## Background
We build end-of-line equipment for electronics assemblers, and install and service it ourselves. At the exit of a reflow oven, a person still lifts off soldered boards and stacks them. We need an enclosed gantry unloader that takes boards from the line and stacks them for an operator standing at its front.

## Goals
- 20 machines a year, at a works cost of at most 30,000 euros each.
- One board every 10 s.
- At least 60 boards before anyone has to empty it.
- First product: a board 248 x 96 x 1.6 mm, 4.6 mm high with components. Boards may rest on one another. A 20 mm strip along both long edges is free on top.
- The line carries boards 60 to 180 mm wide. The track must be reset without tools; other parts may be exchanged for each board.
- Gantry travel 600 x 600 mm in plan and 200 mm vertically; payload 1 kg.

## Constraints
- Boards enter from the left at 940 to 965 mm above the floor, with edge support and handshake to IPC-SMEMA-9851. The oven's fixed rail is the rear one.
- Boards arrive at up to 60 °C and are sensitive to static.
- Supply: three-phase 200 V, 950 W; air at 0.5 MPa.
- Floor space 1500 mm along the line by 1600 mm deep, doors shut, controls included. Open doors may reach 700 mm into the aisles.
- Must pass a doorway 2.0 m high with its signal lamp off. Mass at most 500 kg.
- Nobody may reach moving parts while they run; electrical equipment to IEC 60204-1.
- The oven's exit hood covers our board entry over a width of 600 mm, from 750 to 1100 mm above the floor. It has a two-channel safety switch that we may use.

# The design

## What the boards and the bay ask for

The gantry carries only 1 kg, but it must stop safely from full speed and reach over a conveyor to the stacks. The governing cases are the head fully forward at the far end of X, and a stop at a limit sensor from 500 mm/s.

A separate control cabinet 250 mm deep, set against the right or rear wall, would bring the machine to 1545 mm along the line or 1612 mm deep. Both exceed the bay, so the control gear goes under the deck.

The cabinet frame is 585 mm high. At 600 mm, the belts would lie no lower than 950 mm above the floor and miss lines at 940 to 950 mm. The feet set the belts from 940 mm, with the wheels still 5 mm clear, to 950 mm. For higher lines, eight 10 mm steel plates come with each machine, one or two to go over each caster, with M8 x 25 and M8 x 35 screws; plates and longer screws are not in the model yet.

## Stacks beside the conveyor

| Choice | At the brief's limits | Result |
|---|---|---|
| Stacks in line with the conveyor | Half a board (124) + half a magazine with stands (164) + one magazine (328) = 616 mm to the far stack | Exceeds 600 mm travel |
| Stacks in front of the conveyor | Places span 355 x 421 mm | Chosen |
| Portal with a second X beam in front | At the same height, 127 mm remains between beam and stack caps for hands | Rejected; also a second rail to align |
| Arm overhung from one rear X module | Front stays open; the module must carry the twist | Chosen |

One magazine holds (212 − 51)/4.6 = 35 boards up to its light barrier, so there are two. Tapered rods guide each board with 1 mm of play per side.

## Holding the overhung arm

The moving parts and payload weigh about 30 kg, with their centre 430 mm in front of the X screw: 30 × 9.81 × 0.43 = 127 N m. At the left end of the stroke, the carriage centre is 395 mm beyond the pedestal. The X base is an open channel, weak in twist, so a 15 mm plate also ties its idle end to the deck.

Even if that plate takes the whole moment, its 99 mm neck sees 127,000/(15 × 99²/6) = 5 MPa. Four M8 screws at 12 kN, friction 0.15 and 44 mm radius hold 317 N m. The four M5 screws between idle block and base are the weaker joint: at 4 kN and 75 mm they hold 180 N m. A limit stop of Z with the head fully forward adds 2.9 × 20.8 × 0.78 = 47 N m, or 174 N m in all. That is too close on estimated masses: the share that the pedestal takes has to be worked out before release, or these screws become M6.

The arm plate is 15 x 110 mm. Taking the full moment alone, it sees about 5 MPa at a pair of screw holes. Stiffness governs here, not strength.

## Three screws at 500 mm/s

A 10 mm lead gives 500 mm/s at 3000 rpm. Y covers the 421 mm between conveyor and stacks in 1.4 s, peaking at 472 mm/s. A limit stop within 6 mm means 0.5²/(2 × 0.006) = 20.8 m/s².

| Axis | Moved mass, estimated | Force at a limit stop | Motor | Rated / peak thrust |
|---|---|---|---|---|
| X | 30 kg | 625 N | 400 W | 680 / 2040 N |
| Y | 10 kg | 208 N | 200 W | 340 / 1020 N |
| Z | 2.9 kg | 89 N with weight | 100 W, brake | 180 / 540 N |

Rotor and screw inertia come on top, so stopping distance must be tested. Motors and conveyor take 740 W and the controls 72 W, leaving 138 W for losses. A 750 W X motor would break the 950 W limit.

- **X guides:** two rails 78 mm apart carry four size 15 blocks. The worst block takes 127/(2 × 0.078) + 74 = about 890 N. A limit stop adds 30 × 20.8 × 0.43 = 268 N m of yaw, or 2.7 kN sideways per block. The mass also lies an estimated 90 mm left of the carriage and 100 mm above the screw, which adds about 0.9 kN. The sum, 4.5 kN, is half the static rating of about 9 kN.
- **Y guide:** the head's roll moment is about 10 × 9.81 × 0.12 = 12 N m, shared by two flanged blocks on one rail.
- **Screws:** X and Y share a 16 mm screw, bearings and pulleys, which serves cost. Y's longest free length is 740 mm; with a 13 mm root and its driven end held by the bearing pair, its critical speed is about 4,500 rpm. Matched angular-contact bearings locate the driven ends.
- **Z:** the doorway leaves height for an in-line motor. Its top is at 1631 mm, 124 mm below the roof beam.

The sensor trips 1 mm past the stroke and the buffers meet 9 mm later, leaving 3 mm after a 6 mm stop.

## Gripping and guiding the board

Eight 15 mm suction cups sit 38 mm either side of the board's centreline, on the free strips. A 1 kg payload needs 31 N in a vertical limit stop, but 20.8/0.5 + 9.8 = 51 N in a horizontal one at a friction of 0.5. Practice asks for at least 1.5 times the need, or 77 N. At 84 kPa, 10 mm cups would hold at most 8 × 78.5 mm² × 0.084 MPa = 53 N, with almost no reserve; the 15 mm cups hold 8 × 177 mm² × 0.084 MPa = 119 N. The cups are ESD silicone for heat and static; the conveyor belts are antistatic. The tip of the board stop is static-dissipative acetal, because the plain grade can hold a charge at the board's edge.

The rear conveyor side is fixed. The other slides on two 20 mm rods, 50 to 208 mm from it, moved by a handwheel at 4 mm a turn. From 60 to 180 mm takes 30 turns. A motor would save them but add a drive, so cost decides for the handwheel. The belts lie within 5 mm of the board's edge. A 40 W gear motor at 45 rpm on 50 mm wheels gives 7 m/min.

## Making twenty a year

| Pieces | Material | Process and what it asks |
|---|---|---|
| Cabinet, guard and leaf frames | 6063-T6 slotted profile | Sawn and drilled in jigs; square ends, key holes to the end screws |
| Deck | 6061-T6, 15 mm | Routed ground plate; nearly all holes from above |
| Pedestal plates, end support, arm, conveyor sides | 6061-T6 | Milled ground plate; edge holes in jigs |
| X and Y bases | 6063-T6 | Own extrusion; stock left for milled rail seats |
| Z base, carriages, end blocks | 6061-T6 | Milled from solid |
| Cabinet doors and panels | DC01, 1.5 mm | Laser-cut, powder coated; doors folded with corner reliefs |
| Panes, roof | Polycarbonate, 5 and 8 mm | Routed sheet |
| Belt rails, slide strips, pivot bushes, stop tip | Acetal; static-dissipative for the stop tip | Sawn, milled or turned |
| Width-screw and shaft bushes | Phosphor bronze | Turned and reamed |
| Conveyor guide rods | Hardened shaft steel | Faced and tapped |
| Stack rods | 7075-T6 | Turned ends on drawn bar |

Cost also decides the extrusions. An X base from solid starts as 160 x 88 x 726 mm, or 28 kg. One run for three years gives 60 of each base, about 44 and 53 m. The Z blank weighs only 4 kg, so it is milled.

An aluminium deck weighs 64 kg; steel of equal thickness weighs 187 kg and would take the heavier mass estimate past 500 kg. Bolted profile needs no welding fixture or machining after welding.

## Doors, hood and safe stops

One door per guard wall would swing more than 1 m into the aisle. Two leaves per wall stay within 700 mm. Each has a coded locking switch and lifts off separately after its top pin comes out through the roof.

The 544 x 296 mm entry would admit a hand. The hood covers it, and its switch joins the eight leaf switches and emergency stop in the two-channel safety circuit. A stop brakes the axes and closes the Z brake; 0.1 s later torque is removed. Vacuum stays on. Cabinet doors need a key, and the main switch is at least 605 mm above the floor.

In 0.1 s a hand at 1.6 m/s reaches 160 mm, but the Y module passes 83 mm behind the front guard frame. Behind a switch that does not lock, the hand could arrive before the module stops. The eight leaf switches therefore lock, at extra cost: a spring bolt holds a steel tongue on each leaf. To open them, the PLC stops the axes, waits until all three drives report standstill and drops the motor contactor; the release line also runs through a contact that closes only when the contactor is open. The eight release solenoids take 32 W, and only while the motors are off.

The hood's switch does not lock, and at the left end of X the cups come within about 57 mm of the entry's outer face; unless a hand from the opened hood has more than 160 mm to go, the hood needs a lock too. That distance has to be worked out on the oven's hood; the model has no hood lock.

## Bought parts, cables and hoses

Guides, screws, servos, gear motor, controls, air parts and levelling casters are bought. Two cable chains of 60 mm radius feed arm and head; their largest leads are 6 mm. The vacuum hose hangs in a loop beside Z.

## Assembly and service

1. Build the cabinet frame round its wired backplate, then add casters and deck.
2. Fit the bench-built conveyor and magazines. Screw down the pedestal's foot with its sides, then add its top.
3. Screw X on from inside the pedestal, then fit the pedestal's ties. Tighten the end support's head last, because its clearance holes absorb height error.
4. Add arm, Y, Z, tool and chains.
5. Hang cabinet doors, close panels, build the guard, wire and test.

For a belt change, the gear motor comes off and the hexagon drive shaft draws out to the rear. Before the end support comes off, the X carriage is parked over the pedestal.

## Check against the brief

| Target | Verdict |
|---|---|
| Volume and 30,000 euros | Processes suit 20 a year. Not costed; shared screw parts, extrusions, profile frame and hand-set track serve it |
| 10 s a board | To be tested; gantry moves total 4.8 s, before vacuum delays |
| 60 boards | Met: 70 |
| First board | Met by size; cups and rods fit it |
| 60 to 180 mm track, no tools | Met: 50 to 208 mm. Wider stacks need nests that overhang the present base, and the cups reach at most 57 mm from the centreline; wide boards free only at their edges need a longer tool cross plate. Both follow from the board, and neither is in the model |
| 600 x 600 x 200 mm | Met. Placing the first board in an empty magazine leaves only 0.6 mm of Z |
| 1 kg | Met by calculation: the cups hold 119 N where 77 N are asked; to be tested with real boards |
| Line interface | Height met from 940 to 950 mm on the feet; 950 to 970 mm needs one or two 10 mm plates over each caster, still to be drawn. Rear rail fixed, edge support and socket provided; handshake to be tested |
| 60 °C and static | To be tested; the charge on the acetal belt rails close under the boards, and on the acetal stand caps 4 mm from their ends, is to be measured; if it is too high, these parts need the stop tip's grade |
| 950 W, 200 V, 0.5 MPa | Supplies suit; power draw to be tested |
| Floor space | Met: 1337 x 1451 mm with handles and air hose |
| Doors within 700 mm | Met: about 595 mm |
| 2.0 m doorway | Met: 1808 mm over the roof screws, and 1828 mm with two plates over each caster |
| 500 kg | To be weighed: estimates run from 360 to about 410 kg |
| Guarding and IEC 60204-1 | Not met until the reach from the opened hood is known and, if it is 160 mm or less, the hood locks too; the rest is to be tested, and safe only with the hood fitted and its switch wired |

Two more points stay open. The machine, conveyor included, must stand still before a leaf opens to empty a stack, while the oven still delivers a board every 10 s. The buyer must tell us how long boards can wait at the oven's exit; if that is too short, the line needs a buffer ahead of our entry. The 15 mm deck tilts under the arm: tool droop is estimated at 0.9 to 1.2 mm, still to be measured. Teaching the positions removes most of its effect, and smoothed ramps limit swaying.

design.py (build123d, millimetres) builds the pieces and their assembly, and ends with product, the parts list, where each made piece names the folder of its shop programs. Its other words: bodies: what moves as one, the first standing still; joins: how the copies of a body hold; joints: a tree, each at 0 in the pose drawn; stops: copies that meet at the end of a range; loops: pins that close a linkage; couples: gears, screws, belts and cables; cables: drawn only; order: each copy with the way it comes from, and how far; show: about six seconds of the product at work; yearly: how many are made in a year; spec: the ratings, loads, sizes and flows of such a product; drives: what moves each axis; tools: tool points with their payload. Part 1 of 6:

FILE: design.py
"""Enclosed gantry unloader for a reflow line: an edge-belt conveyor, an XYZ gantry with suction cups and two board magazines."""

import functools
import itertools
import math
from collections import defaultdict
from contextlib import contextmanager
from types import SimpleNamespace as Sizes

from build123d import *


RIGHT, BACK, UP = Vector(1, 0, 0), Vector(0, 1, 0), Vector(0, 0, 1)
LEFT, FRONT, DOWN = -RIGHT, -BACK, -UP
BOTH = (-1, 1)
CUT = Mode.SUBTRACT


def grid(a, b):
    """Four places, symmetric about the origin."""
    return [(i * a, j * b) for i in BOTH for j in BOTH]


def circle_of(d, count, start=45):
    return [(d / 2 * math.cos(a), d / 2 * math.sin(a)) for a in (math.radians(start + 360 * k / count) for k in range(count))]


# ---------------------------------------------------------------- sizes

# Metric screws
PITCH = {3: 0.5, 4: 0.7, 5: 0.8, 6: 1, 8: 1.25}
TAP_DRILL = {3: 2.5, 4: 3.3, 5: 4.2, 6: 5, 8: 6.8}
CLEARANCE = {3: 3.4, 4: 4.5, 5: 5.5, 6: 6.6, 8: 9}
COUNTERBORE = {3: 6.5, 4: 8, 5: 10, 6: 11, 8: 14}
LEAD_IN = 0.4
TIGHT, JOURNAL_TIGHT = 0.01, 0.007  # a pressed bearing ring: k5 on its shaft, N7 in its seat; less on the small journals of the ball screws

# Dowels, ISO 2338: tight in one piece, and reaching into a reamed hole of the other
DOWEL = Sizes(name="Dowel", d=6, length=20, reach=10)
LONG_DOWEL = Sizes(name="Long dowel", d=6, length=35, reach=10)
SMALL_DOWEL = Sizes(name="Small dowel", d=4, length=12, reach=6)
DOWEL_PRESS = 0.02
DOWEL_PLAY = 0.03  # the slip fit takes up the error in the distance of two dowels
DOWEL_SLOT_TRAVEL = 2  # of two dowels that stand far apart, one goes into a slot

# Slotted profile, slot 8
CABINET_PROFILE, GUARD_PROFILE, PROFILE_R, PROFILE_WALL = 45, 40, 3, 1.6
SLOT, SLOT_LIP, SLOT_ROOM, SLOT_DEPTH = 8.2, 4, 21, 12
KEY_HOLE, END_THREAD = 7, 20

# Cabinet
WIDTH, DEPTH = 1200, 1320
CASTER_H, CASTER_INSET, CASTER_TOP_T, CASTER_HOLES = 150, 70, 5, grid(52, 52)
CASTER_LIFT, CASTER_WHEEL_D, CASTER_TRAIL, CASTER_BODY_ZS = 15, 70, 84, (22, 130)  # the feet stand jacked out by the lift
CASTER_AXLE_Z = CASTER_LIFT + CASTER_WHEEL_D / 2
CASTER_PLATE, CASTER_PLATE_END, CASTER_PLATE_T = 215, 60, 15
CASTER_PLATE_HOLES = [(180, CABINET_PROFILE / 2), (CABINET_PROFILE / 2, 180)]
CABINET_H, DECK_T = 585, 15
CABINET_Z = CASTER_H + CASTER_PLATE_T
DECK_Z = CABINET_Z + CABINET_H + DECK_T
CABINET_MID = CABINET_Z + CABINET_H / 2
CABINET_X, CABINET_Y = (WIDTH - CABINET_PROFILE) / 2, (DEPTH - CABINET_PROFILE) / 2
OPENING_X, OPENING_Y, OPENING_H = (s - 2 * CABINET_PROFILE for s in (WIDTH, DEPTH, CABINET_H))
RAIL_RISE = (CABINET_H - CABINET_PROFILE) / 2
BEARER_YS = (-250, 345)
SHEET_T = 1.5
FLOOR_Z = CABINET_Z + CABINET_PROFILE
FLOOR_HOLES = [(s * 500, y) for s in BOTH for y in BEARER_YS]
PANEL_LAP = 34  # rear and left panels
PANEL_HOLES = [(x, s * RAIL_RISE) for x in (-500, 0, 500) for s in BOTH]
VENTS = [(x, y) for x in (-500, -420, -340) for y in range(-180, -59, 15)]  # air inlet
FAN_AT, FAN_T, FAN_HOLES = (350, 120), 25, grid(52.5, 52.5)  # 120 mm fan
ISOLATOR_AT, ISOLATOR_HOLES = (-330, 157.5), [(-24, 0), (24, 0)]  # 0.6 m and more above the floor (IEC 60204-1)
GLAND_AT, AIR_PORT_AT, LINE_SOCKET_AT = (-330, -170), (-160, -60), (-240, -170)
AIR_UNIT_AT, AIR_UNIT_HOLES = (-60, -60), [(-14, 40), (14, 40)]
DOOR_GAP, DOOR_RISE, DOOR_PLAY, DOOR_DEPTH = 3, 4.5, 1, 17
DOOR_H = OPENING_H - 2 * DOOR_RISE
FRONT_DOOR_W, SIDE_DOOR_W = 550, 586
FRONT_PULL, SIDE_PULL, CATCH_FROM_HINGE = 485, 504, 500
DOOR_PIVOT = (20, 10)  # from the door's edge and face
DOOR_PIVOT_HOLES = (45, 70)
HINGE_RISE, HINGE_T, HINGE_HOLES = 150, 5, [(24, -15), (24, 15)]
PULL_CUTOUT = (28.4, 100.4)
# Each door opens only with a key (IEC 60204-1): a lock in its pull turns a cam behind a bar on the inside of the frame
KEEPER_W, KEEPER_T, KEEPER_FROM_LOCK = 20, 10, 30
LOCK_DROP, LOCK_D, LOCK_SQUARE, CAM_T = 36, 14, 7, 4
CAM_Z = CABINET_PROFILE + KEEPER_T + 0.5
KEEPER_X, KEEPER_Y = (opening / 2 - DOOR_GAP - pull - KEEPER_FROM_LOCK for opening, pull in ((OPENING_X, FRONT_PULL), (OPENING_Y, SIDE_PULL)))

# Guard
GUARD_H, ROOF_T, PANE_T, PANE_BITE, GASKET_BITE = 1030, 8, 5, 8, 10
ROOF_Z = DECK_Z + GUARD_H
GUARD_X, GUARD_Y = (WIDTH - GUARD_PROFILE) / 2, (DEPTH - GUARD_PROFILE) / 2
SPAN_X, SPAN_Y = WIDTH - 2 * GUARD_PROFILE, DEPTH - 2 * GUARD_PROFILE
HALF = GUARD_PROFILE / 2
PIVOT_INSET, LEAF_GAP, SILL_BOLT = 29, 4, 400  # hidden pivots
BUSH_D, BUSH_BORE, BUSH_FLANGE = 10, 8.2, 2  # the bore closes by 0.1 when the bush is pressed in
PIN_D, PIN_COLLAR, PIN_BALL_AT, LEAF_TILT = 7.95, 15, 7, 3.5
LEAF_Z0, LEAF_Z1 = DECK_Z + GUARD_PROFILE + LEAF_GAP, ROOF_Z - GUARD_PROFILE - BUSH_FLANGE - DOOR_PLAY
LEAF_RAIL_X, LEAF_RAIL_Y = (s / 2 - PIVOT_INSET - 3 * HALF - LEAF_GAP / 2 for s in (SPAN_X, SPAN_Y))
ENTRY_HALF, ENTRY_TOP, ENTRY_FOOT = 272, DECK_Z + 296, DECK_Z + 15
ENTRY_JAMB = SPAN_Y / 2 - PIVOT_INSET - ENTRY_HALF - HALF
ENTRY_LINTEL = LEAF_RAIL_Y - ENTRY_JAMB
HANDLE_Z, HANDLE_PITCH = DECK_Z + 515, 120
PANE_PULL_INSET, REAR_PULL_Z, LEFT_PULL_Z = 42, DECK_Z + 570, DECK_Z + 640
CABLE_HOLDER_ZS = (DECK_Z + 210, DECK_Z + 610)  # behind the pivot stile of the leaf with the panel
POST_LANE = 48  # the fixed cables climb this far behind the front wall, outside the swing of those holders
SWITCH_INSET, SWITCH_GAP = 30, 3  # locking door interlocks, whose cases the leaves never touch
TONGUE_AT, TONGUE_W, TONGUE_L, SWITCH_W = 16, 16, 16, 60  # the tongue stands beside the set screw of its insert
LEAF_STOP_INSET, LEAF_STOP_T, LEAF_STOP_HOLES, DECK_STOP_D = 75, 6, (-11, 11), 30  # each leaf shuts against a stop above and below
DECK_STOPS = [(HALF + DECK_STOP_D / 2 - GUARD_X, s * (ENTRY_HALF + GUARD_PROFILE - 9)) for s in (1, -1)]
PIN_WAYS = [*grid(SPAN_X / 2 - PIVOT_INSET, GUARD_Y), *grid(GUARD_X, SPAN_Y / 2 - PIVOT_INSET)]  # a leaf's top pin comes out through the roof
ROOF_HOLES = [*grid(400, GUARD_Y), *grid(GUARD_X, 400), (-250, 0), (250, 0)]
TOWER_AT, TOWER_D, TOWER_FOOT_T, TOWER_HOLES = (480, -540), 70, 14, circle_of(54, 3, 60)
TOWER_BASE, TOWER_LENS_Z, TOWER_LENS_H = 335, 406, 65

# Operator panel
PANEL_W, PANEL_H, PANEL_T, PANEL_SKIN = 308, 264, 12, 4
PANEL_AT, PANEL_WINDOW, PANEL_SCREWS = (255, DECK_Z + 724), (232, 216), grid(136, 114)
SCREEN_AT, SCREEN, SCREEN_BODY, SCREEN_HOLES = (4, 45), (148, 118), (122, 104), grid(68, 50)
BUTTON_HOLE, BUTTON_Y = 22.3, -72  # IEC 60947-5-1 mounting hole
BUTTONS = (("Emergency stop", -82), ("Red button", -31), ("Green button", 5), ("Green button", 41), ("Yellow button", 77))

# Pedestal
PLATE_T = 15
GANTRY_Y = 346
PEDESTAL_X, PEDESTAL_L, PEDESTAL_W, PEDESTAL_H = 344, 260, 156, 367
PEDESTAL_SIDE_H = PEDESTAL_H - 2 * PLATE_T
PEDESTAL_EDGE_YS = (-60, 0, 60)
PEDESTAL_EDGE_HOLES = [(s * (PEDESTAL_L - PLATE_T) / 2, y) for s in BOTH for y in PEDESTAL_EDGE_YS]
PEDESTAL_BOLTS, PEDESTAL_DOWELS = grid(85, 62), [(-60, 0), (60, 0)]
TIE, TIE_Y, TIE_Z = 20, 55, 197

# Support of the X module's idle end: y from the X screw, heights from the deck
END_FOOT_YS, END_TOE_H, END_WAIST, END_R = (-80, 260), 30, (30, 240), 10
END_HEAD_HALF, END_HEAD_ZS, END_SHOULDER = 56, (PEDESTAL_H - 40, PEDESTAL_H + 47), (130, PEDESTAL_H - 12)
END_FOOT_SCREWS, END_FOOT_DOWELS = ([(-PLATE_T / 2, y) for y in ys] for ys in ((-60, 40, 140, 240), (-10, 190)))
END_HEAD_SCREWS = [(s * 43, z) for s in BOTH for z in (15, 35)]  # heights from the module's mounting face

# Linear modules: x along the travel from the idle end
GUIDE_15 = Sizes(rail_w=15, rail_h=12.5, pitch=60, sunk=5.3, rail_screw=16, length=40, width=34, top=24, under=4.5, holes=[(0, -13), (0, 13)], m=4, grip=5)  # EGH15SA
GUIDE_15_FLANGED = Sizes(**{**vars(GUIDE_15), "width": 52, "holes": [(0, -20.5), (0, 20.5)], "m": 5, "grip": 6})  # EGW15SA
GUIDE_12_WIDE = Sizes(rail_w=24, rail_h=8.5, pitch=40, sunk=4.5, rail_screw=10, length=46, width=40, top=14, under=3.4, holes=grid(7.5, 14), m=3, grip=3)  # MGW12C
BEARINGS = {"7001": (12, 28, 8), "6000": (10, 26, 8), "708": (8, 22, 7), "626": (6, 19, 6), "625": (5, 16, 5), "6804": (20, 32, 7)}
ANGULAR_CONTACT = {"7001": (8, 14), "708": (4, 8)}  # grams of the inner and the outer ring
E_CLIPS = {8: (16, 1), 5: (11, 0.7)}  # DIN 6799
SCREW_16 = Sizes(d=16, nut=28, nut_l=37, flange=48, flats=40, flange_t=10, holes=circle_of(38, 4), m=5, fixed="7001", floating="6000", clip=8, end_d=10, end_l=34)  # SFS1610
SCREW_12 = Sizes(d=12, nut=22, nut_l=32, flange=40, flats=30, flange_t=8, holes=circle_of(32, 4), m=4, fixed="708", floating="626", clip=5, end_d=6, end_l=18)  # 1210
LEAD, IDLE_T, BEARING_SHOULDER, LOCKNUT_T = 10, 12, 2, 7
RING_NIP = 0.02  # the seat of the fixed bearings is so much shallower than the pair on its shim, so that their outer rings are clamped
SHIM_T, SHIM_PLAY, SHIM_BORES = 0.2, 0.1, {"7001": 20, "708": 16}  # DIN 988; the thickness is chosen to the measured pair and seat
NUT_ROOM = 0.5  # a ball nut centres itself on its screw in a bore that is so much wider than its body
DATUM_W, DATUM_H, SEAT_RISE, SEAT_ROOM, SEAT_STOCK = 4, 2.5, 1, 1, 0.5  # milled seats and datum edges of rails and guide blocks
# Beyond the working stroke the limit sensor trips first. Its drive stops from 500 mm/s within 6 mm, and the buffers meet after 9
LIMIT_TRIP, OVERRUN = 1, 10
BUFFER, SMALL_BUFFER, BUFFER_STUD = Sizes(name="Buffer", d=15, length=15, m=5), Sizes(name="Small buffer", d=10, length=10, m=4), 8
SERVO_60 = Sizes(flange=60, pilot=50, holes=circle_of(70, 4), shaft=14, shaft_l=30, flange_t=8)  # 60 mm servo flange
SERVO_40 = Sizes(flange=40, pilot=30, holes=circle_of(46, 2), shaft=8, shaft_l=25, flange_t=5)  # 40 mm servo flange
MOTOR_PLATE_T, PLATE_RIM, BELT_COVER_H, COVER_PLAY, BELT_TAKE_UP = 12, 4, 42, 0.3, 4
COVER_FACE_X, COVER_SCREW_X = PLATE_RIM + COVER_PLAY + BELT_COVER_H, (PLATE_RIM + MOTOR_PLATE_T) / 2
PULLEY_D, PULLEY_TEETH, PULLEY_L, TIMING_BELT_W, TIMING_BELT_T = 37, 24, 20, 15, 1.7  # HTD 5M
FLAT = 0.5
SENSOR, FLAG_W, FLAG_T, FLAG_HOLES, FLAG_GAP = (24, 10, 8), 22, 4, (-5.5, 5.5), 1.5
# Z homes first, at the top; then X and Y, over the left magazine
X_AXIS = Sizes(name="X", length=726, width=160, height=88, floor=14, wall=4, shoulder=14, cover_t=5, cover_y=13, axis=58, guide=GUIDE_15, rails=(-39, 39), blocks=(-25, 25), block_screw=40,
               screw=SCREW_16, spigot=0, carriage=92, body_half=62, body_top=80, ears=(31, 47), ear_top=105, ear_xs=(-10, 14, 38), ear_m=6, dowel=LONG_DOWEL, dowel_x=-28.5,
               ports=[(66, 7), (73, 62)], port_m=5, end_dowel=(52, 7), grooves=[(21, 5), (36, 7), (59, 12)], buffer=BUFFER, buffer_at=(42, 58), buffer_sunk=8,
               travel=(-435, 165), home=-355, side=-1, flag_x=24, motor=(195, 51), motor_l=115, belt_box=(-80, 253, 0, 102), up=UP, open_edge=3, cover_screws=[(0, 102), (140, 102)])
Y_AXIS = Sizes(name="Y", length=888, width=110, height=79, floor=12, wall=4, shoulder=6, cover_t=5, cover_y=17, axis=57, guide=GUIDE_15_FLANGED, rails=(0,), blocks=(-42, 28), block_screw=40,
               screw=SCREW_16, spigot=0, carriage=130, body_half=40, body_top=76, ears=(27, 40), ear_top=90, ear_xs=(-52, 52), ear_m=5, dowel=DOWEL, dowel_x=0,
               ports=[(40, 6), (49, 58)], port_m=4, end_dowel=(26, 6), grooves=[(26, 7), (44, 7)], buffer=BUFFER, buffer_at=(32.5, 57), buffer_sunk=0,
               travel=(-10, 590), home=75, side=1, flag_x=0, motor=(-124, 42), motor_l=100, belt_box=(-158, 57, 0.5, 84), up=FRONT, open_edge=2, cover_screws=[(-158, 27), (-158, 57)])
Z_AXIS = Sizes(name="Z", length=348, width=76, height=56, floor=8, wall=6, shoulder=1, cover_t=4, cover_y=12, axis=38, guide=GUIDE_12_WIDE, rails=(0,), blocks=(-30.5, 16.5), block_screw=30,
               screw=SCREW_12, spigot=2, carriage=108, body_half=31, body_top=53, ears=(22, 31), ear_top=66, ear_xs=(-40, 40), ear_m=4, dowel=SMALL_DOWEL, dowel_x=20,
               ports=[(16, 5), (31, 12)], port_m=4, end_dowel=(24, 5), buffer=SMALL_BUFFER, buffer_at=(26, 46), buffer_sunk=0,
               travel=(-195, 5), home=0, side=1, flag_x=0, motor_l=102)
for axis in (X_AXIS, Y_AXIS, Z_AXIS):
    axis.ends = (axis.travel[0] - OVERRUN, axis.travel[1] + OVERRUN)
    axis.buffer_tip = axis.carriage / 2 - axis.buffer_sunk + axis.buffer.length
    axis.at = axis.buffer_tip - axis.ends[0]
    axis.drive_t = BEARING_SHOULDER + 2 * BEARINGS[axis.screw.fixed][2] + axis.spigot
    axis.end = axis.length + axis.drive_t
    axis.locknut_at = axis.end - axis.spigot
    axis.nut_face = axis.carriage / 2 - axis.screw.flange_t - axis.screw.m
    axis.port_holes, axis.end_dowels, axis.buffers = ([(s * y, z) for y, z in half for s in BOTH] for half in (axis.ports, [axis.end_dowel], [axis.buffer_at]))
    axis.ear_holes, axis.ear_dowels = ([(x, s * sum(axis.ears) / 2) for x in xs for s in BOTH] for xs in (axis.ear_xs, [axis.dowel_x]))
    axis.datum_sides = list(zip(axis.rails, (1, -1)))
    axis.block_holes = [(x + dx, y + dy) for x in axis.blocks for y in axis.rails for dx, dy in axis.guide.holes]
    axis.block_head = axis.floor + axis.guide.top - axis.guide.grip + axis.block_screw
    axis.cover_ys = (-axis.cover_y, axis.cover_y)
    axis.sensor_xs = [axis.at + axis.flag_x + t for t in (axis.travel[0] - LIMIT_TRIP - FLAG_W / 2, axis.home - FLAG_W / 2, axis.travel[1] + LIMIT_TRIP + FLAG_W / 2)]
    gaps = int((axis.length - 30) // axis.guide.pitch)
    axis.rail_xs = [axis.length / 2 + (k - gaps / 2) * axis.guide.pitch for k in range(gaps + 1)]
Y_STOP_L = Y_AXIS.length - Y_AXIS.at - Y_AXIS.ends[1] - Y_AXIS.buffer_tip
X_COVER_HOLES = {22: 6, 146: 8}  # place: diameter
CLIP_XS, CLIP_T, CLIP_EYE = (24, 364, 680), 4, (7, -27)
Z_LEDGE, Z_BRAKE_SOCKET = (24, 18), -25
Z_BRACKET, Z_BRACKET_HOLES, SPIGOT_PLAY = (64, 44, 46), [(-26, 0), (26, 0)], 0.03
COUPLING_D, COUPLING_L, COUPLING_AT, COUPLING_SCREWS = 18, 22, 9, (4, 17)

# Gantry
X_START, X_BASE_Z = -244, DECK_Z + PEDESTAL_H
X_MOUNTS = [(PEDESTAL_X - X_START + x, y) for x, y in PEDESTAL_BOLTS]
X_DOWELS = [(PEDESTAL_X - X_START + x, y) for x, y in PEDESTAL_DOWELS]
END_SUPPORT_AT = (X_START - IDLE_T, GANTRY_Y)
ARM_X, ARM_Z = 218, X_BASE_Z + X_AXIS.ear_top + PLATE_T  # the arm's own origin: its left face, over the X screw, on the saddle
SADDLE_L, SADDLE_HALF, SADDLE_TAB = 165, 84, (57, 150)
ARM_L, ARM_H, ARM_FOOT_YS = 910, Y_AXIS.width, (-72, 0, 72)
GUSSET_Y, GUSSET_L, GUSSET_TOP, GUSSET_END, GUSSET_XS, GUSSET_ZS, GUSSET_HOLE = 59, 135, 67, 45, (35, 115), (35, 75), (38, 37)
Y_START = -525
Y_MOUNTS, Y_DOWELS = [(x, s * 36) for x in (85, 315, 545, 775, 855) for s in BOTH], [(200, -36), (660, -36)]
HEAD_X, HEAD_Y, HEAD_Z = ARM_X - Y_AXIS.ear_top, Y_START + Y_AXIS.at, ARM_Z + ARM_H / 2
HEAD_T, HEAD_LOW = 12, -58
Z_START = DECK_Z + 352  # head, Z module and ram
Z_MOUNTS, Z_DOWELS = [(x, s * 18) for x in (155, 300) for s in BOTH], [(180, 18), (260, -18)]
RAM_T, RAM_HALF, RAM_NECK, RAM_FOOT_YS, RAM_DOWEL_YS = 10, Z_AXIS.width / 2 + 3, 20, (-7, 7), (-15, 15)
RAM_X = HEAD_X - HEAD_T - Z_AXIS.ear_top
TOOL_X, TOOL_Z = 5, DECK_Z + 316
RAM_FOOT_X, SPINE_PAD = RAM_X - RAM_T / 2 - TOOL_X, 16
RAM_DROP = Z_START + Z_AXIS.at - TOOL_Z
SPINE, CROSS_PLATE, CUP_BAR = (210, 26, 8), (50, 130, 6), (224, 12, 10)
TOOL_SCREW_XS, CUP_BAR_Y, CUP_XS, CUP_DROP = (-12, 12), 38, (-105, -70, 70, 105), 45
TOOL_DOWEL_XS, CUP_BAR_RANGE = (-20, 20), (17, 57)
MANIFOLD_X, UNIT_HOLES = 75 - RAM_DROP, (-15, 15)
EJECTOR_AT, HEAD_BOX_AT, ARM_BOX_AT = (-25, 110), (25, 110), (-150, 55)
# The vacuum hose hangs in a loop beside the Z module, between a clamp on the head plate and one on the ram
HOSE_D, HOSE_EYE, HOSE_CLAMP_INSET, HOSE_LOOP, HOSE_ARCH = 6, (8, -12), 5, 70, 45
HEAD_CLAMP_AT, RAM_CLAMP_AT = (HOSE_CLAMP_INSET - Y_AXIS.carriage / 2, HEAD_LOW + HOSE_CLAMP_INSET), (0, HOSE_CLAMP_INSET - RAM_HALF)

# Cable chains
CHAIN_PITCH, CHAIN_R, CHAIN_H, CHAIN_W, CHAIN_WALL, CHAIN_PIN = 50, 60, 34, 60, 3, 8
CHAIN_END_HOLES = [(-35, -14), (-35, 14)]
CHAIN_LEADS = {"Z motor": 6, "Z encoder": 6, "Z brake": 4, "air": 6, "head box": 5, "arm box": 5, "Y motor": 6, "Y encoder": 6}  # diameters, side by side
LANES = {name: edge - (d + sum(CHAIN_LEADS.values())) / 2 for (name, d), edge in zip(CHAIN_LEADS.items(), itertools.accumulate(CHAIN_LEADS.values()))}
TRAY_T, TRAY_LIP, CHAIN_BRACKET_T = 3, 19, 6
HEAD_HIGH = ARM_H / 2 + TRAY_T + 2 * CHAIN_R - CHAIN_BRACKET_T
# The X chain runs on to its carriage, and its bend stands where the whole stroke clears the guard
X_CHAIN = Sizes(axis=X_AXIS, links=25, start=(300, 460, X_BASE_Z + CHAIN_H / 2), heading=180, end=78)
Y_CHAIN = Sizes(axis=Y_AXIS, links=19, start=(280, 350, ARM_Z + ARM_H + TRAY_T + CHAIN_H / 2), heading=-90, end=605)
for chain in (X_CHAIN, Y_CHAIN):
    chain.place = Pos(chain.start) * Rot(0, 0, chain.heading)
    chain.fixed_holes, chain.moving_holes = ([tuple((chain.place * Pos(x + e, y)).position)[:2] for x, y in CHAIN_END_HOLES] for e in (0, chain.end))
X_TRAY, X_TRAY_HOLES = (-400, 355, 427, 496), [(x, GANTRY_Y + 62) for x in (-190, 0, 180)]
Y_TRAY, Y_TRAY_YS = (102, -786, 62), (-760, -560, -360, -160, 25)

# Conveyor: heights from the deck
CONVEYOR_X0, CONVEYOR_X1, FOOT_X0, FOOT_T = -695, 265, -595, 20
FIXED_Y, MOVING_Y, SUPPORT_Y = 119, -35, -123  # the faces that look into the conveyor
SIDE_TOP, MOVING_BOTTOM, SUPPORT_TOP = 204, 33, 155
FOOT_W, FOOT_BOLT, FOOT_BOLT_XS, FOOT_SCREW_XS = 88, 65, (-540, -200, 240), (-560, -300, 60, 225)
# IPC-SMEMA-9851: the belts lie 950 above the floor, 940 with the feet wound in by 10, and up to 970 with plates over the casters. They need 5 of the board's edge, and the entry is flared by 4 at 20 degrees
BELT_TOP, BELT_T, BELT_W, BELT_OFF, FREE_EDGE = 185, 1.5, 3, 0.8, 5
FLARE_L, FLARE_DEPTH = 11, 4
IDLER_D, WHEEL_D, WHEEL_AT, HEXAGON = 30, 50, (-4, 111), 10
END_PULLEYS = [(x, BELT_TOP - BELT_T - IDLER_D / 2) for x in (CONVEYOR_X0 + 19, CONVEYOR_X1 - 19)]
SNUB_PULLEYS = [(WHEEL_AT[0] + s * 60, END_PULLEYS[0][1] - IDLER_D - BELT_T) for s in BOTH]
IDLER_SPACER = 2
WHEEL_BEARING_Z, WHEEL_GROOVE = -BEARING_SHOULDER - BEARINGS["6804"][2], (19, 1.3)  # DIN 471
NIP_GAP, NIP_L, NIP_SCREW_XS, ENTRY_TAKE_UP = 3, 70, (34, 56), 8
BELT_RAIL, BELT_RAIL_XS = (-600, 225, FREE_EDGE, 18), (-580, -350, -100, 195)
BELT_RAIL_Z = BELT_TOP - BELT_T - BELT_RAIL[3] / 2
RODS, ROD_D, ROD_SEAT, BUSHING = [(-570, 105), (140, 105)], 20, 3, (32, 34)
BUSHING_FLANGE, BUSHING_HOLES = (42, 8), circle_of(43, 4)  # LMK20UU
NARROWEST = 50
WIDTH_RANGE = (SUPPORT_Y - MOVING_Y + BUSHING[1], FIXED_Y - MOVING_Y - NARROWEST)
WIDTH_SCREW_AT, WIDTH_LEAD, WIDTH_JOURNAL, WIDTH_BUSH, WIDTH_NUT, WIDTH_NUT_HOLES = (-85, 60), 4, 10, 14, 24, (-19, 19)  # Tr16x4
CLAMP_Y, CLAMP_BLOCK, CLAMP_HOLES, CLAMP_SLIT, CLAMP_WEB, CLAMP_LEVER_X, HANDWHEEL_Y = 300, (40, 30, 80), (-12, 12), 2, 4, -13, 320
GEAR_MOTOR_HOLES = [(WHEEL_AT[0] + x, WHEEL_AT[1] + z) for x, z in grid(30, 30)]
JOURNAL, HEX_SHAFT_PLAY = WIDTH_JOURNAL - 0.08, 0.3
HEX_SHAFT_START, HEX_SHAFT_END = SUPPORT_Y + BUSH_FLANGE + HEX_SHAFT_PLAY, 200
HEX_SHAFT_L = HEX_SHAFT_END - HEX_SHAFT_PLAY - HEX_SHAFT_START
MOTOR_HEXAGON, MOTOR_HEXAGON_L = HEXAGON - 0.15, 67  # the end that slides into the gear motor has milled flats
LOCK_BAR, LOCK_BAR_Z, MARKER_Y = (10, 30), 43, 100
MARKER_BLOCK, MARKER_REACH, MARKER_KEY = (12, 20), 30, (3, CLEARANCE[6] - 0.2)
SLIDE_BAR, SLIDE_BAR_XS, SLIDE_BAR_YS, SHOE_HOLES = (25, 15), (-480, 165), (-110, 105), (-10, 10)
STOP_AT, STOP_HOLES, STOP_OFF, STOP_LIFT = (-130, BELT_TOP - 67), [(-9, -15), (9, 15)], 19, 10
BOARD_SENSORS = [(-175, 130), (-630, 130)]

# Magazines. The nest with its rods and the tool's two cup bars are change parts, one set for each size of board
MAGAZINE_XS, MAGAZINE_Y, MAGAZINE_TRAVEL = (-350, 5), -350, 80
MAGAZINE_L, MAGAZINE_W, MAGAZINE_BASE_T, NEST_T, NEST_WINDOW, NEST_SCREWS = 292, 122, 20, 25, (236, 84), grid(85, 52)
STRIP_X, STRIP_W, STRIP_T, STRIP_YS, STRIP_HOLES, STRIP_GROOVE = 132, 18, 8, (-145, 81), (-136, -102, 72), 2
GUIDE_SHOULDER, GUIDE_HEAD, GUIDE_PLAY = (6, 4), (10, 3), 0.2  # diameter and length
FINGER_RELIEF, CATCH_BODY, CATCH_PLATE_T = (36, 20), (50, 16, 24), 2
CATCH_Y = MAGAZINE_W / 2 + CATCH_PLATE_T + CATCH_BODY[1] / 2
NEST_TOP = STRIP_T - STRIP_GROOVE + MAGAZINE_BASE_T + NEST_T
BOARD = (248, 96, 1.6)  # the board that fits between the rods
STACK_ROD_D, STACK_ROD_L, STACK_RODS = 12, 171, [*grid(131, 28), *grid(118, 55), (-48, 55), (48, 55)]
STAND_X, STAND_T, STAND_W, STAND_H, STAND_HOLES, BARRIER_Z = 158, 12, 76, 225, (-30, 30), 212
CAP_XS, CAP_T = (-30, 16), 15

# Deck
DECK_BOLTS = [*grid(300, CABINET_Y), *grid(CABINET_X, 480), (120, BEARER_YS[1]), (525, BEARER_YS[1]), (-250, BEARER_YS[0])]
SILL_BOLTS = [*grid(SILL_BOLT, GUARD_Y), (GUARD_X, -SILL_BOLT), (GUARD_X, SILL_BOLT)]
GANTRY_WAY, PANEL_WAY, TRACK_WAY, MOTOR_WAY, GROMMET_HOLE = (400, 460), (525, -585), (-230, 80), (90, 245), 50
BARRIER_WAYS, BARRIER_HOLE = [(-522, -432), (-172, -432), (173, -432)], 12
SPARE_HOLES = [(391, -33), (389, 89), (-184, 508), (-99, 508)]

# Control gear: x and height on the backplate
BACKPLATE_W, BACKPLATE_T, BACKPLATE_TOP, BACKPLATE_FOOT, BACKPLATE_XS = 900, 2, CABINET_Z + 575, 40, (-430, 430)
BACKPLATE_Y = BEARER_YS[0] - CABINET_PROFILE / 2 - BACKPLATE_T
DIN_Z, DUCT_ZS, DUCT_L, DUCT_SLOT, GEAR_SCREW_XS = CABINET_Z + 430, (CABINET_Z + 330, CABINET_Z + 525), 840, 25, (-405, 12, 405)
DIN_H = 90
DIN_GEAR = {"Leakage breaker": -375, "Drive breaker": -300, "Control breaker": -250, "Noise filter": -200, "Contactor": -150, "Power supply": -75,
            "Safety relay": -25, "Brake relay": 0, "PLC": 100, "Conveyor breaker": 225, "Speed controller": 275, "Terminal row": 350}
DRIVE_XS, DRIVE_Z, DRIVE_H, DRIVE_HOLES = (0, 100, 200), CABINET_Z + 195, 150, (-82, 82)
VALVES_AT, CLINCH_HOLE = (350, CABINET_Z + 205), 5.4
PLATE_GEAR = {"Drive filter": (-200, DRIVE_Z), "Valve block": VALVES_AT}
GEAR_NUTS = [*((x, z) for x in GEAR_SCREW_XS for z in (DIN_Z, *DUCT_ZS)), *((x, DRIVE_Z + z) for x in DRIVE_XS for z in DRIVE_HOLES), *((x + dx, z) for x, z in PLATE_GEAR.values() for dx in UNIT_HOLES)]

# Earth points, each in the axes of its own piece
EARTH_AT, REAR_EARTH_AT, LEFT_EARTH_AT, FLOOR_EARTH_AT, DECK_EARTH_AT, FRAME_EARTH_X = (-375, CABINET_Z + 245), (-450, 190), (450, 190), (-520, -460), (-520, -380), -500
DOOR_EARTH_AT, DOOR_LOOP = (120, DOOR_H / 2, DOOR_PIVOT[1]), [(25, 60, 60), (70, 70, 170), (110, 70, 170)]
LUG_T, LUG_L, LUG_BORE_Z = 1, 22, 3.2

# Materials and finishes
ALU, PROFILE_ALU, SHEET_ALU = "aluminium 6061-T6", "aluminium 6063-T6", "aluminium 5052-H32"
STEEL_SHEET, STAINLESS, ACETAL = "steel DC01", "stainless steel 303", "acetal (POM)"
BLUE, PALE_BLUE, SILVER, OLIVE = "#2830c4 anodised aluminium", "#8188cc anodised aluminium", "#b4b4ae anodised aluminium", "#55552c anodised aluminium"
GREY_GREEN, GREY_PAINT, YELLOW_CLEAR = "#76815c paint", "#a8a8a2 paint", "clear yellow plastic"

# ---------------------------------------------------------------- features

PIECES = {}  # name: its entry in the product
HOLES = {}  # make_<piece>: its hole table
hole_table = []


def piece(name, **entry):
    """Lists a piece in the product, and keeps the hole table of its drawing."""
    PIECES[name] = entry

    def listed(make):
        @functools.cache
        @functools.wraps(make)
        def built():
            hole_table.clear()
            part = make()
            HOLES[built] = list(hole_table)
            return part
        built.title, built.entry = name, entry
        return built
    return listed


def made(name, material=ALU, finish=SILVER, **more):
    return piece(name, folder=name.lower().replace(" ", "_"), material=material, finish=finish, **more)


def bought(name, sold_as, finish, grams, **more):
    return piece(name, bought=sold_as, finish=finish, grams=grams, **more)


def threads(points, way, d, length, male=False, pitch=None):
    return [{"male": male, "d": d, "pitch": pitch or PITCH[d], "from": list(Vector(p)), "to": list(Vector(p) + way * length)} for p in points]


def facing(point, way, across=None):
    """The place at a point whose z axis looks along way."""
    across = across or (BACK if abs(way.X) > 0.9 else RIGHT)
    return Location(Plane(origin=point, x_dir=across, z_dir=way))


def on_z(points, z, about=(0, 0)):
    return [(about[0] + x, about[1] + y, z) for x, y in points]


def on_y(points, y):
    return [(x, y, z) for x, z in points]


def on_x(points, x, about=(0, 0)):
    return [(x, about[0] + y, about[1] + z) for y, z in points]


def block(x0, x1, y0, y1, z0, z1, mode=Mode.ADD):
    with Locations(((x0 + x1) / 2, (y0 + y1) / 2, (z0 + z1) / 2)):
        Box(abs(x1 - x0), abs(y1 - y0), abs(z1 - z0), mode=mode)


def slab(length, width, z0, z1, r=0, at=((0, 0),), mode=Mode.ADD):
    """A centred rectangle with corner radius r, from z0 to z1."""
    with BuildSketch(Plane.XY.offset(z0)) as outline:
        with Locations(*at):
            RectangleRounded(length, width, r) if r else Rectangle(length, width)
    extrude(outline.sketch, z1 - z0, mode=mode)


def prism(points, amount, plane=Plane.XY, rounds=(), r=0, mode=Mode.ADD):
    """A polygon, with radius r at the corners listed in rounds, extruded from a plane."""
    with BuildSketch(plane) as outline:
        Polygon(*points, align=None)
        if rounds:
            fillet([v for v in outline.vertices() if any(math.dist((v.X, v.Y), points[k]) < 0.01 for k in rounds)], r)
    extrude(outline.sketch, amount, dir=plane.z_dir, mode=mode)


def slots(points, travel, width, depth, plane=Plane.XY, angle=0):
    with BuildSketch(plane) as outline:
        with Locations(*points):
            SlotCenterToCenter(travel, width, rotation=angle)
    extrude(outline.sketch, depth, mode=CUT)


def rods(points, way, d, length, mode=Mode.ADD):
    with Locations(*(facing(p, way) for p in points)):
        Cylinder(d / 2, length, align=(Align.CENTER, Align.CENTER, Align.MIN), mode=mode)


def disc(d, z0, z1, mode=Mode.ADD):
    rods([(0, 0, z0)], UP, d, z1 - z0, mode)


def cones(points, way, d0, d1, length):
    with Locations(*(facing(p, way) for p in points)):
        Cone(d0 / 2, d1 / 2, length, align=(Align.CENTER, Align.CENTER, Align.MIN), mode=CUT)


def hexagon(flats, z0, z1, mode=Mode.ADD):
    prism(circle_of(flats / math.cos(math.pi / 6), 6, 0), z1 - z0, Plane.XY.offset(z0), mode=mode)


def turned(profile):
    """A solid of revolution about z from (diameter, z) points."""
    with BuildSketch(Plane.XZ) as half:
        Polygon((0, profile[0][1]), *((d / 2, z) for d, z in profile), (0, profile[-1][1]), align=None)
    revolve(half.sketch, Axis.Z)


def hole(kind, points, way, d, depth, **more):
    hole_table.extend(Sizes(kind=kind, at=Vector(p), way=way, d=d, depth=depth, **more) for p in points)
    rods(points, way, d, depth, CUT)


def drill(points, way, d, depth):
    hole("drill", points, way, d, depth)


def clear(points, way, m, depth):
    drill(points, way, CLEARANCE[m], depth)


def tap_through(points, way, m, depth):
    hole("tap", points, way, m, depth, pilot=None)


def tap(points, way, m, depth):
    """A blind thread; its tap drill goes three pitches deeper."""
    pilot = depth + 3 * PITCH[m]
    hole("tap", points, way, m, depth, pilot=pilot)
    rods(points, way, TAP_DRILL[m], pilot, CUT)


def counterbore(points, way, m, depth, sunk=None):
    clear(points, way, m, depth)
    hole("counterbore", points, way, COUNTERBORE[m], sunk or m + 1)


def ream(points, way, d, depth, kind="ream", **more):
    """An H7 hole with a lead-in."""
    hole(kind, points, way, d, depth, **more)
    cones(points, way, d + 2 * LEAD_IN, d, LEAD_IN)


def seat(points, way, d, depth):
    """An H7 bore that ends on a shoulder."""
    ream(points, way, d, depth, "seat")


def dowel_seat(pin, points, way, depth):
    """The through hole that a dowel is pressed into."""
    ream(points, way, pin.d - DOWEL_PRESS, depth)


def dowel_hole(pin, points, way, play=DOWEL_PLAY):
    """The blind hole that a dowel slides or is pressed into; its drill goes deeper than the reamer."""
    depth, pilot = pin.reach + 1, pin.reach + 2
    ream(points, way, pin.d + play, depth, pilot=pilot)
    rods(points, way, pin.d - 0.2, pilot, CUT)


def dowel_slot_and_hole(pin, points, way, depth):
    """Through seats for two dowels: the hole locates, and the slot, which points at it, only squares the joint."""
    at, round_at = map(Vector, points)
    mouth, width = Plane(origin=at, x_dir=round_at - at, z_dir=way), pin.d + DOWEL_PLAY
    ream([round_at], way, pin.d, depth)
    hole_table.append(Sizes(kind="slot", at=at, way=way, d=width, depth=depth, ends=[at + mouth.x_dir * (s * DOWEL_SLOT_TRAVEL / 2) for s in BOTH]))
    slots([(0, 0)], DOWEL_SLOT_TRAVEL, width, depth, mouth)
    with BuildSketch(mouth) as lead_in:
        SlotCenterToCenter(DOWEL_SLOT_TRAVEL, width + 2 * LEAD_IN)
    extrude(lead_in.sketch, 2 * LEAD_IN, taper=45, mode=CUT)


def flange(start, end, t, height):
    """Folds up the edge start-end of a sheet that lies on z = 0, to the left of it. The inside radius is one thickness."""
    along = Vector(end) - Vector(start)
    with BuildSketch(Plane(origin=start, x_dir=UP.cross(along), z_dir=along)) as section:
        with Locations((2 * t, 2 * t)):
            Circle(2 * t)
            Circle(t, mode=CUT)
        Rectangle(2 * t, 2 * t, align=Align.MIN, mode=Mode.INTERSECT)
        with Locations((0, 2 * t)):
            Rectangle(t, height - 2 * t, align=Align.MIN)
    extrude(section.sketch, along.length)


def pan(x0, x1, y0, y1, t, height, open_edge=None):
    """A sheet with its edges folded up, and a relief at each corner."""
    bend, relief = 2 * t, 3 * t  # open corners
    block(x0 + bend, x1 - bend, y0 + relief, y1 - relief, 0, t)
    block(x0 + relief, x1 - relief, y0 + bend, y1 - bend, 0, t)
    edges = [((x0 + relief, y0), (x1 - relief, y0)), ((x1, y0 + relief), (x1, y1 - relief)), ((x1 - relief, y1), (x0 + relief, y1)), ((x0, y1 - relief), (x0, y0 + relief))]
    for k, edge in enumerate(edges):
        if k != open_edge:
            flange(*edge, t, height)


@functools.cache
def profile_section(size):
    face, floor = size / 2, size / 2 - SLOT_DEPTH
    side = [(SLOT / 2, face), (SLOT / 2, face - SLOT_LIP), (SLOT_ROOM / 2, face - SLOT_LIP), (SLOT_ROOM / 2, SLOT_ROOM / 2 + PROFILE_WALL), (floor - PROFILE_WALL, floor)]
    void = face - SLOT_ROOM / 2 - 2 * PROFILE_WALL
    with BuildSketch() as section:
        RectangleRounded(size, size, PROFILE_R)
        with PolarLocations(0, 4):
            Polygon(*reversed(side), *((-x, y) for x, y in side), align=None, mode=CUT)
        with Locations(*grid(*[(face + SLOT_ROOM / 2) / 2] * 2)):
            RectangleRounded(void, void, 1, mode=CUT)
        Circle(TAP_DRILL[8] / 2, mode=CUT)
    return section.sketch


def profile(size, length, thread=END_THREAD):
    """A length of slotted profile along z, its core tapped M8 at both ends."""
    extrude(profile_section(size), length)
    if thread:
        tap([(0, 0, 0)], UP, 8, thread)
        tap([(0, 0, length)], DOWN, 8, thread)


def key_holes(size, zs, way=RIGHT):
    """Ways for the hexagon key to the end screw of a member that butts on here."""
    drill([UP * z - way * (size / 2) for z in zs], way, KEY_HOLE, size)


# ---------------------------------------------------------------- standard parts

HEADS = {"Cap": ("ISO4762", {3: 5.5, 4: 7, 5: 8.5, 6: 10, 8: 13}), "Button": ("ISO7380", {3: 5.7, 4: 7.6, 5: 9.5, 6: 10.5, 8: 14}),
         "Sunk": ("ISO10642", {4: 8.96, 5: 11.2}), "Set": ("ISO4026", {3: 3, 4: 4, 5: 5})}
NUTS = {4: (7, 3.2, 5), 5: (8, 4.7, 6.2), 6: (10, 5.2, 7)}
WASHERS = {4: (4.3, 9, 0.8), 5: (5.3, 10, 1), 6: (6.4, 12, 1.6)}
KEYS = {3: 2, 4: 2.5, 5: 3, 6: 4, 8: 5}


@functools.cache
def make_screw(kind, m, length):
    head = HEADS[kind][1][m]
    shape = {"Cap": [(m, 0), (head, 0), (head, 0.9 * m), (head - 0.2 * m, m)],
             "Button": [(m, 0), (head, 0), (head, 0.08 * m), (0.9 * head, 0.22 * m), (0.8 * m, 0.55 * m)],
             "Sunk": [(m, (m - head) / 2), (head, 0)], "Set": [(m, 0)]}[kind]
    top = shape[-1][1]
    with BuildPart() as screw:
        turned([(0.8 * m, -length), (m, 0.1 * m - length), *shape])
        hexagon({"Cap": 0.8 * m, "Set": m / 2}.get(kind, KEYS[m]), top - 0.4 * m, top, CUT)
    return screw.part


@functools.cache
def make_nut(m):
    flats, plain, with_insert = NUTS[m]
    with BuildPart() as nut:
        hexagon(flats, 0, plain)
        turned([(0.94 * flats, plain), (0.8 * flats, with_insert)])
        disc(m, 0, with_insert, CUT)
    return nut.part


@functools.cache
def make_washer(m):
    bore, outside, t = WASHERS[m]
    with BuildPart() as washer:
        disc(outside, 0, t)
        disc(bore, 0, t, CUT)
    return washer.part


@piece("Clinch nut", bought="CLINCH M4")
def make_clinch_nut():
    with BuildPart() as nut:
        turned([(CLINCH_HOLE, -0.9), (CLINCH_HOLE, 0), (7.9, 0), (7.9, 2)])
        disc(4, -0.9, 2, CUT)
    return nut.part


@piece("Clinch stud", bought="STUD M4x10")
def make_clinch_stud():
    with BuildPart() as pin:
        turned([(4, 0), (4, 9.5), (3.1, 10)])
    return pin.part


@bought("Circlip", "circlip DIN 471 for a 20 mm shaft", "blackened steel", 1.3, material="spring steel")
def make_circlip():
    with BuildPart() as clip:
        disc(24, 0, 1.2)
        disc(WHEEL_GROOVE[0], 0, 1.2, CUT)
        block(0, 13, -1, 1, 0, 1.2, CUT)
    return clip.part


@functools.cache
def make_slot_nut(m):
    with BuildPart() as nut:
        prism([(-9, 0), (9, 0), (9, 3.5), (6.5, 6), (-6.5, 6), (-9, 3.5)], 18, Plane.YZ.offset(-9))
        disc(m, 0, 6, CUT)
    return nut.part


@functools.cache
def make_bearing_ring(number, outer):
    bore, outside, width = BEARINGS[number]
    with BuildPart() as ring:
        disc(outside if outer else bore + 0.32 * (outside - bore), 0, width)
        disc(bore + 0.35 * (outside - bore) if outer else bore, 0, width, CUT)
    return ring.part


def shim(number):
    with BuildPart() as ring:
        disc(BEARINGS[number][1] - SHIM_PLAY, -SHIM_T, 0)
        disc(SHIM_BORES[number], -SHIM_T, 0, CUT)
    return ring.part


@bought("Shim 7001", "shim ring DIN 988 20 x 28, thickness to suit", "steel", 0.5, material="spring steel")
def make_shim_7001():
    return shim("7001")


@bought("Shim 708", "shim ring DIN 988 16 x 22, thickness to suit", "steel", 0.3, material="spring steel")
def make_shim_708():
    return shim("708")


@functools.cache
def make_e_clip(groove):
    outside, t = E_CLIPS[groove]
    with BuildPart() as clip:
        disc(outside, 0, t)
        disc(groove, 0, t, CUT)
        block(0, outside, -0.42 * groove, 0.42 * groove, 0, t, CUT)
    return clip.part


@functools.cache
def make_dowel(d, length):
    with BuildPart() as pin:
        turned([(0.8 * d, 0), (d, 0.1 * d), (d, length - 0.1 * d), (0.8 * d, length)])
    return pin.part


def deck_grommet(d):
    with BuildPart() as grommet:
        turned([(d - 1, -DECK_T - 3), (d + 1.5, -DECK_T), (d, -DECK_T), (d, 0), (d + 5, 0), (d + 5, 2)])
        disc(d - 4, -DECK_T - 3, 2, CUT)
    return grommet.part


@bought("Grommet", "open grommet for a 50 mm hole", "black rubber", 9, material="rubber EPDM")
def make_grommet():
    return deck_grommet(GROMMET_HOLE)


@bought("Small grommet", "open grommet for a 12 mm hole", "black rubber", 2, material="rubber EPDM")
def make_small_grommet():
    return deck_grommet(BARRIER_HOLE)


@bought("Cable holder", "cable clamp for slot 8", "black plastic", 14, material="PA6")
def make_cable_holder():
    with BuildPart() as holder:
        block(-8, 22, -7, 7, 0, 6)
        block(12, 22, -20, 20, 0, 33)
        block(12, 22, -17, 17, 24, 30, CUT)
        clear([(0, 0, 0)], UP, 5, 6)
    return holder.part


# ---------------------------------------------------------------- cabinet

CASTER = "levelling caster, 750 kg"


@bought("Caster top", CASTER, "zinc steel", 700)
def make_caster_top():
    with BuildPart() as top:
        slab(130, 130, CASTER_H - CASTER_TOP_T, CASTER_H, 10)
        disc(88, CASTER_BODY_ZS[1], CASTER_H - CASTER_TOP_T)
        clear(on_z(CASTER_HOLES, CASTER_H), DOWN, 8, CASTER_TOP_T)
    return top.part

@bought("Caster body", CASTER, "#9c9a92 paint", 1300)
def make_caster_body():
    low, high = CASTER_BODY_ZS
    with BuildPart() as body:
        turned([(120, low), (128, low + 6), (128, 58), (118, 108), (108, high - 8), (92, high)])
        prism([(30, low + 2), (100, low + 2), (100, 76), (52, high - 10), (30, high - 10)], 52, Plane.XZ.offset(-26), rounds=(1, 2), r=22)
        disc(100, low, 112, CUT)
        block(45, 110, -19, 19, low, CASTER_AXLE_Z + CASTER_WHEEL_D / 2 + 5, CUT)
        prism([(-36, 62), (36, 62), (36, 106), (-36, 106)], 140, Plane.XZ.offset(-70), rounds=range(4), r=8, mode=CUT)
        rods([(CASTER_TRAIL, -28, CASTER_AXLE_Z)], BACK, 12, 56)
    return body.part


@bought("Caster wheel", CASTER, "black plastic", 180)
def make_caster_wheel():
    with BuildPart() as wheel:
        rods([(CASTER_TRAIL, -18, CASTER_AXLE_Z)], BACK, CASTER_WHEEL_D, 36)
        fillet(wheel.edges().filter_by(GeomType.CIRCLE), 5)
        rods([(CASTER_TRAIL, -18, CASTER_AXLE_Z)], BACK, 12, 36, CUT)
    return wheel.part


@bought("Caster foot", CASTER, "#20233c plastic", 620)
def make_caster_foot():
    with BuildPart() as foot:
        turned([(92, 0), (96, 3), (96, 26), (60, 40), (24, 40), (24, 112)])
        disc(84, 74, 96)
        rods(on_z(circle_of(88, 10), 74), UP, 14, 22, CUT)
    return foot.part


@made("Caster plate", "mild steel S235", "zinc steel")
def make_caster_plate():
    with BuildPart() as plate:
        prism([(0, 0), (CASTER_PLATE, 0), (CASTER_PLATE, CASTER_PLATE_END), (CASTER_PLATE_END, CASTER_PLATE), (0, CASTER_PLATE)], CASTER_PLATE_T, rounds=range(5), r=PROFILE_R)
        clear(on_z(CASTER_PLATE_HOLES, 0), UP, 8, CASTER_PLATE_T)
        tap_through(on_z(CASTER_HOLES, 0, (CASTER_INSET, CASTER_INSET)), UP, 8, CASTER_PLATE_T)
    return plate.part


@made("Cabinet post", PROFILE_ALU, BLUE)
def make_cabinet_post():
    with BuildPart() as post:
        profile(CABINET_PROFILE, CABINET_H, thread=0)
        for way in (RIGHT, BACK):
            key_holes(CABINET_PROFILE, [CABINET_H / 2 + s * RAIL_RISE for s in BOTH], way)
    return post.part


@made("Cabinet cross rail", PROFILE_ALU, BLUE)
def make_cabinet_cross_rail():
    with BuildPart() as rail:
        profile(CABINET_PROFILE, OPENING_X)
    return rail.part


@made("Cabinet side rail", PROFILE_ALU, BLUE)
def make_cabinet_side_rail():
    with BuildPart() as rail:
        profile(CABINET_PROFILE, OPENING_Y)
        key_holes(CABINET_PROFILE, [OPENING_Y / 2 + y for y in BEARER_YS])
        key_holes(CABINET_PROFILE, [OPENING_Y / 2], BACK)
    return rail.part


@made("Cabinet mullion", PROFILE_ALU, BLUE)
def make_cabinet_mullion():
    with BuildPart() as mullion:
        profile(CABINET_PROFILE, OPENING_H)
    return mullion.part


@made("Floor panel", STEEL_SHEET, GREY_GREEN)
def make_floor_panel():
    with BuildPart() as panel:
        slab(OPENING_X - 4, OPENING_Y - 4, 0, SHEET_T, 3)
        slab(KEEPER_W + 4, 2 * KEEPER_T + 4, 0, SHEET_T, 2, [(s * KEEPER_X, -OPENING_Y / 2) for s in BOTH], CUT)
        slab(2 * KEEPER_T + 4, KEEPER_W + 4, 0, SHEET_T, 2, [(OPENING_X / 2, s * KEEPER_Y) for s in BOTH], CUT)
        clear(on_z(FLOOR_HOLES + [(x, BEARER_YS[0]) for x in BACKPLATE_XS], 0), UP, 5, SHEET_T)
        drill([FLOOR_EARTH_AT], UP, 4, SHEET_T)
    return panel.part


@made("Left panel", STEEL_SHEET, GREY_GREEN)
def make_left_panel():
    with BuildPart() as panel:
        slab(OPENING_Y + 2 * PANEL_LAP, OPENING_H + 2 * PANEL_LAP, 0, SHEET_T, 3)
        clear(on_z(PANEL_HOLES, 0), UP, 5, SHEET_T)
        slots(VENTS, 60, 6, SHEET_T)
        drill([LEFT_EARTH_AT], UP, 4, SHEET_T)
    return panel.part


@made("Rear panel", STEEL_SHEET, GREY_GREEN)
def make_rear_panel():
    with BuildPart() as panel:
        slab(OPENING_X + 2 * PANEL_LAP, OPENING_H + 2 * PANEL_LAP, 0, SHEET_T, 3)
        clear(on_z(PANEL_HOLES, 0), UP, 5, SHEET_T)
        for y in range(-45, 46, 10):
            slots([(FAN_AT[0], FAN_AT[1] + y)], 2 * round(math.sqrt(54 ** 2 - y ** 2)), 6, SHEET_T)
        clear(on_z(FAN_HOLES, 0, FAN_AT) + on_z(ISOLATOR_HOLES, 0, ISOLATOR_AT) + on_z(AIR_UNIT_HOLES, 0, AIR_UNIT_AT), UP, 4, SHEET_T)
        drill(on_z([ISOLATOR_AT], 0), UP, 34, SHEET_T)
        drill([REAR_EARTH_AT], UP, 4, SHEET_T)
        drill(on_z([GLAND_AT, AIR_PORT_AT, LINE_SOCKET_AT], 0), UP, 20.5, SHEET_T)
    return panel.part


@made("Front door", STEEL_SHEET, GREY_GREEN)
def make_front_door():
    with BuildPart() as door:
        pan(0, FRONT_DOOR_W, -DOOR_H / 2, DOOR_H / 2, SHEET_T, DOOR_DEPTH)
        slab(*PULL_CUTOUT, 0, SHEET_T, 4, [(FRONT_PULL, 0)], CUT)
        drill([DOOR_EARTH_AT], FRONT, 4, SHEET_T)
        for s in BOTH:
            drill([(DOOR_PIVOT[0], s * DOOR_H / 2, DOOR_PIVOT[1])], FRONT * s, 5, SHEET_T)
    return door.part


@made("Side door", STEEL_SHEET, GREY_GREEN)
def make_side_door():
    with BuildPart() as door:
        pan(0, SIDE_DOOR_W, -DOOR_H / 2, DOOR_H / 2, SHEET_T, DOOR_DEPTH)
        slab(*PULL_CUTOUT, 0, SHEET_T, 4, [(SIDE_PULL, 0)], CUT)
        drill([DOOR_EARTH_AT], FRONT, 4, SHEET_T)
        for s in BOTH:
            clear(on_z(HINGE_HOLES, 0, (-DOOR_GAP / 2, s * HINGE_RISE)), UP, 5, SHEET_T)
    return door.part


def hinge_leaf(side):
    block(side * 5.2, side * 33, -28, 28, -HINGE_T, 0)
    holes = [(side * x, y, -HINGE_T) for x, y in HINGE_HOLES]
    clear(holes, UP, 5, HINGE_T)
    cones(holes, UP, 11.2, 5, 3.1)


@bought("Hinge frame leaf", "butt hinge 66 x 56, die-cast", "#6f76bc paint", 55)
def make_hinge_frame_leaf():
    with BuildPart() as leaf:
        hinge_leaf(-1)
        for y in (-28, 12):
            block(-6, 0, y, y + 16, -HINGE_T, -0.5)
            rods([(0, y, -HINGE_T)], BACK, 9.6, 16)
        rods([(0, -12, -HINGE_T)], BACK, 4.9, 24)
    return leaf.part


@bought("Hinge door leaf", "butt hinge 66 x 56, die-cast", "#6f76bc paint", 50)
def make_hinge_door_leaf():
    with BuildPart() as leaf:
        hinge_leaf(1)
        block(0, 6, -11.9, 11.9, -HINGE_T, -0.5)
        rods([(0, -11.9, -HINGE_T)], BACK, 9.6, 23.8)
        rods([(0, -12, -HINGE_T)], BACK, 5, 24, CUT)
    return leaf.part


def door_pivot(side):
    """A pivot plate in the door's axes, on the rail at y = 0; its pin looks to the middle of the door."""
    block(8, 82, 0, -side * 3.5, 3, 32)
    rods([(DOOR_PIVOT[0], 0, DOOR_PIVOT[1])], FRONT * side, 10, DOOR_RISE - DOOR_PLAY / 2)
    rods([(DOOR_PIVOT[0], 0, DOOR_PIVOT[1])], FRONT * side, 4.8, 14)
    holes = [(x, -side * 3.5, CABINET_PROFILE / 2) for x in DOOR_PIVOT_HOLES]
    clear(holes, BACK * side, 5, 3.5)
    cones(holes, BACK * side, 11.2, 5, 3.1)


@bought("Left door pivot", "concealed pivot hinge, left hand", "zinc steel", 58)
def make_left_door_pivot():
    with BuildPart() as pivot:
        door_pivot(-1)
    return pivot.part


@bought("Right door pivot", "concealed pivot hinge, right hand", "zinc steel", 58)
def make_right_door_pivot():
    with BuildPart() as pivot:
        door_pivot(1)
    return pivot.part


@bought("Door catch", "magnetic door catch 40 N", "black plastic", 25)
def make_door_catch():
    with BuildPart() as catch:
        block(-15, 15, -5, 12, 0, 20)
        block(-15, 15, SHEET_T - CABINET_PROFILE / 2, -5, 9, 20)
        block(-15, 15, -4, 4, -2, 0)
        clear([(0, 0, -2)], UP, 5, 22)
    return catch.part


def flush_pull(t):
    """A recessed pull whose barbs catch behind a wall of thickness t."""
    w, h = (s - 0.4 for s in PULL_CUTOUT)
    slab(36, 108, -2, 0, 3)
    slab(w, h, 0, 15, 4)
    slab(w - 3, h - 3, -2, 13.5, 3, mode=CUT)
    block(-w / 2, -4, -h / 2, h / 2, -2, -0.5)
    for s in BOTH:
        prism([(s * w / 2, t + 0.3), (s * (w / 2 + 0.9), t + 0.3), (s * w / 2, t + 4)], 30, Plane.XZ.offset(-15))


DOOR_LOCK = "snap-in flush pull 108 x 36 for sheet, with key cam lock"


@bought("Door pull", DOOR_LOCK, "#6c6e70 plastic", 30, material="ABS")
def make_door_pull():
    with BuildPart() as pull:
        flush_pull(SHEET_T)
        rods([(0, -LOCK_DROP, -2)], UP, LOCK_D + 8, CAM_Z + 1.8)
        rods([(0, -LOCK_DROP, -2)], UP, LOCK_D + 0.1, CAM_Z + 2, CUT)
        rods([(0, -LOCK_DROP, -2)], UP, LOCK_D + 3.2, 3.1, CUT)
    return pull.part
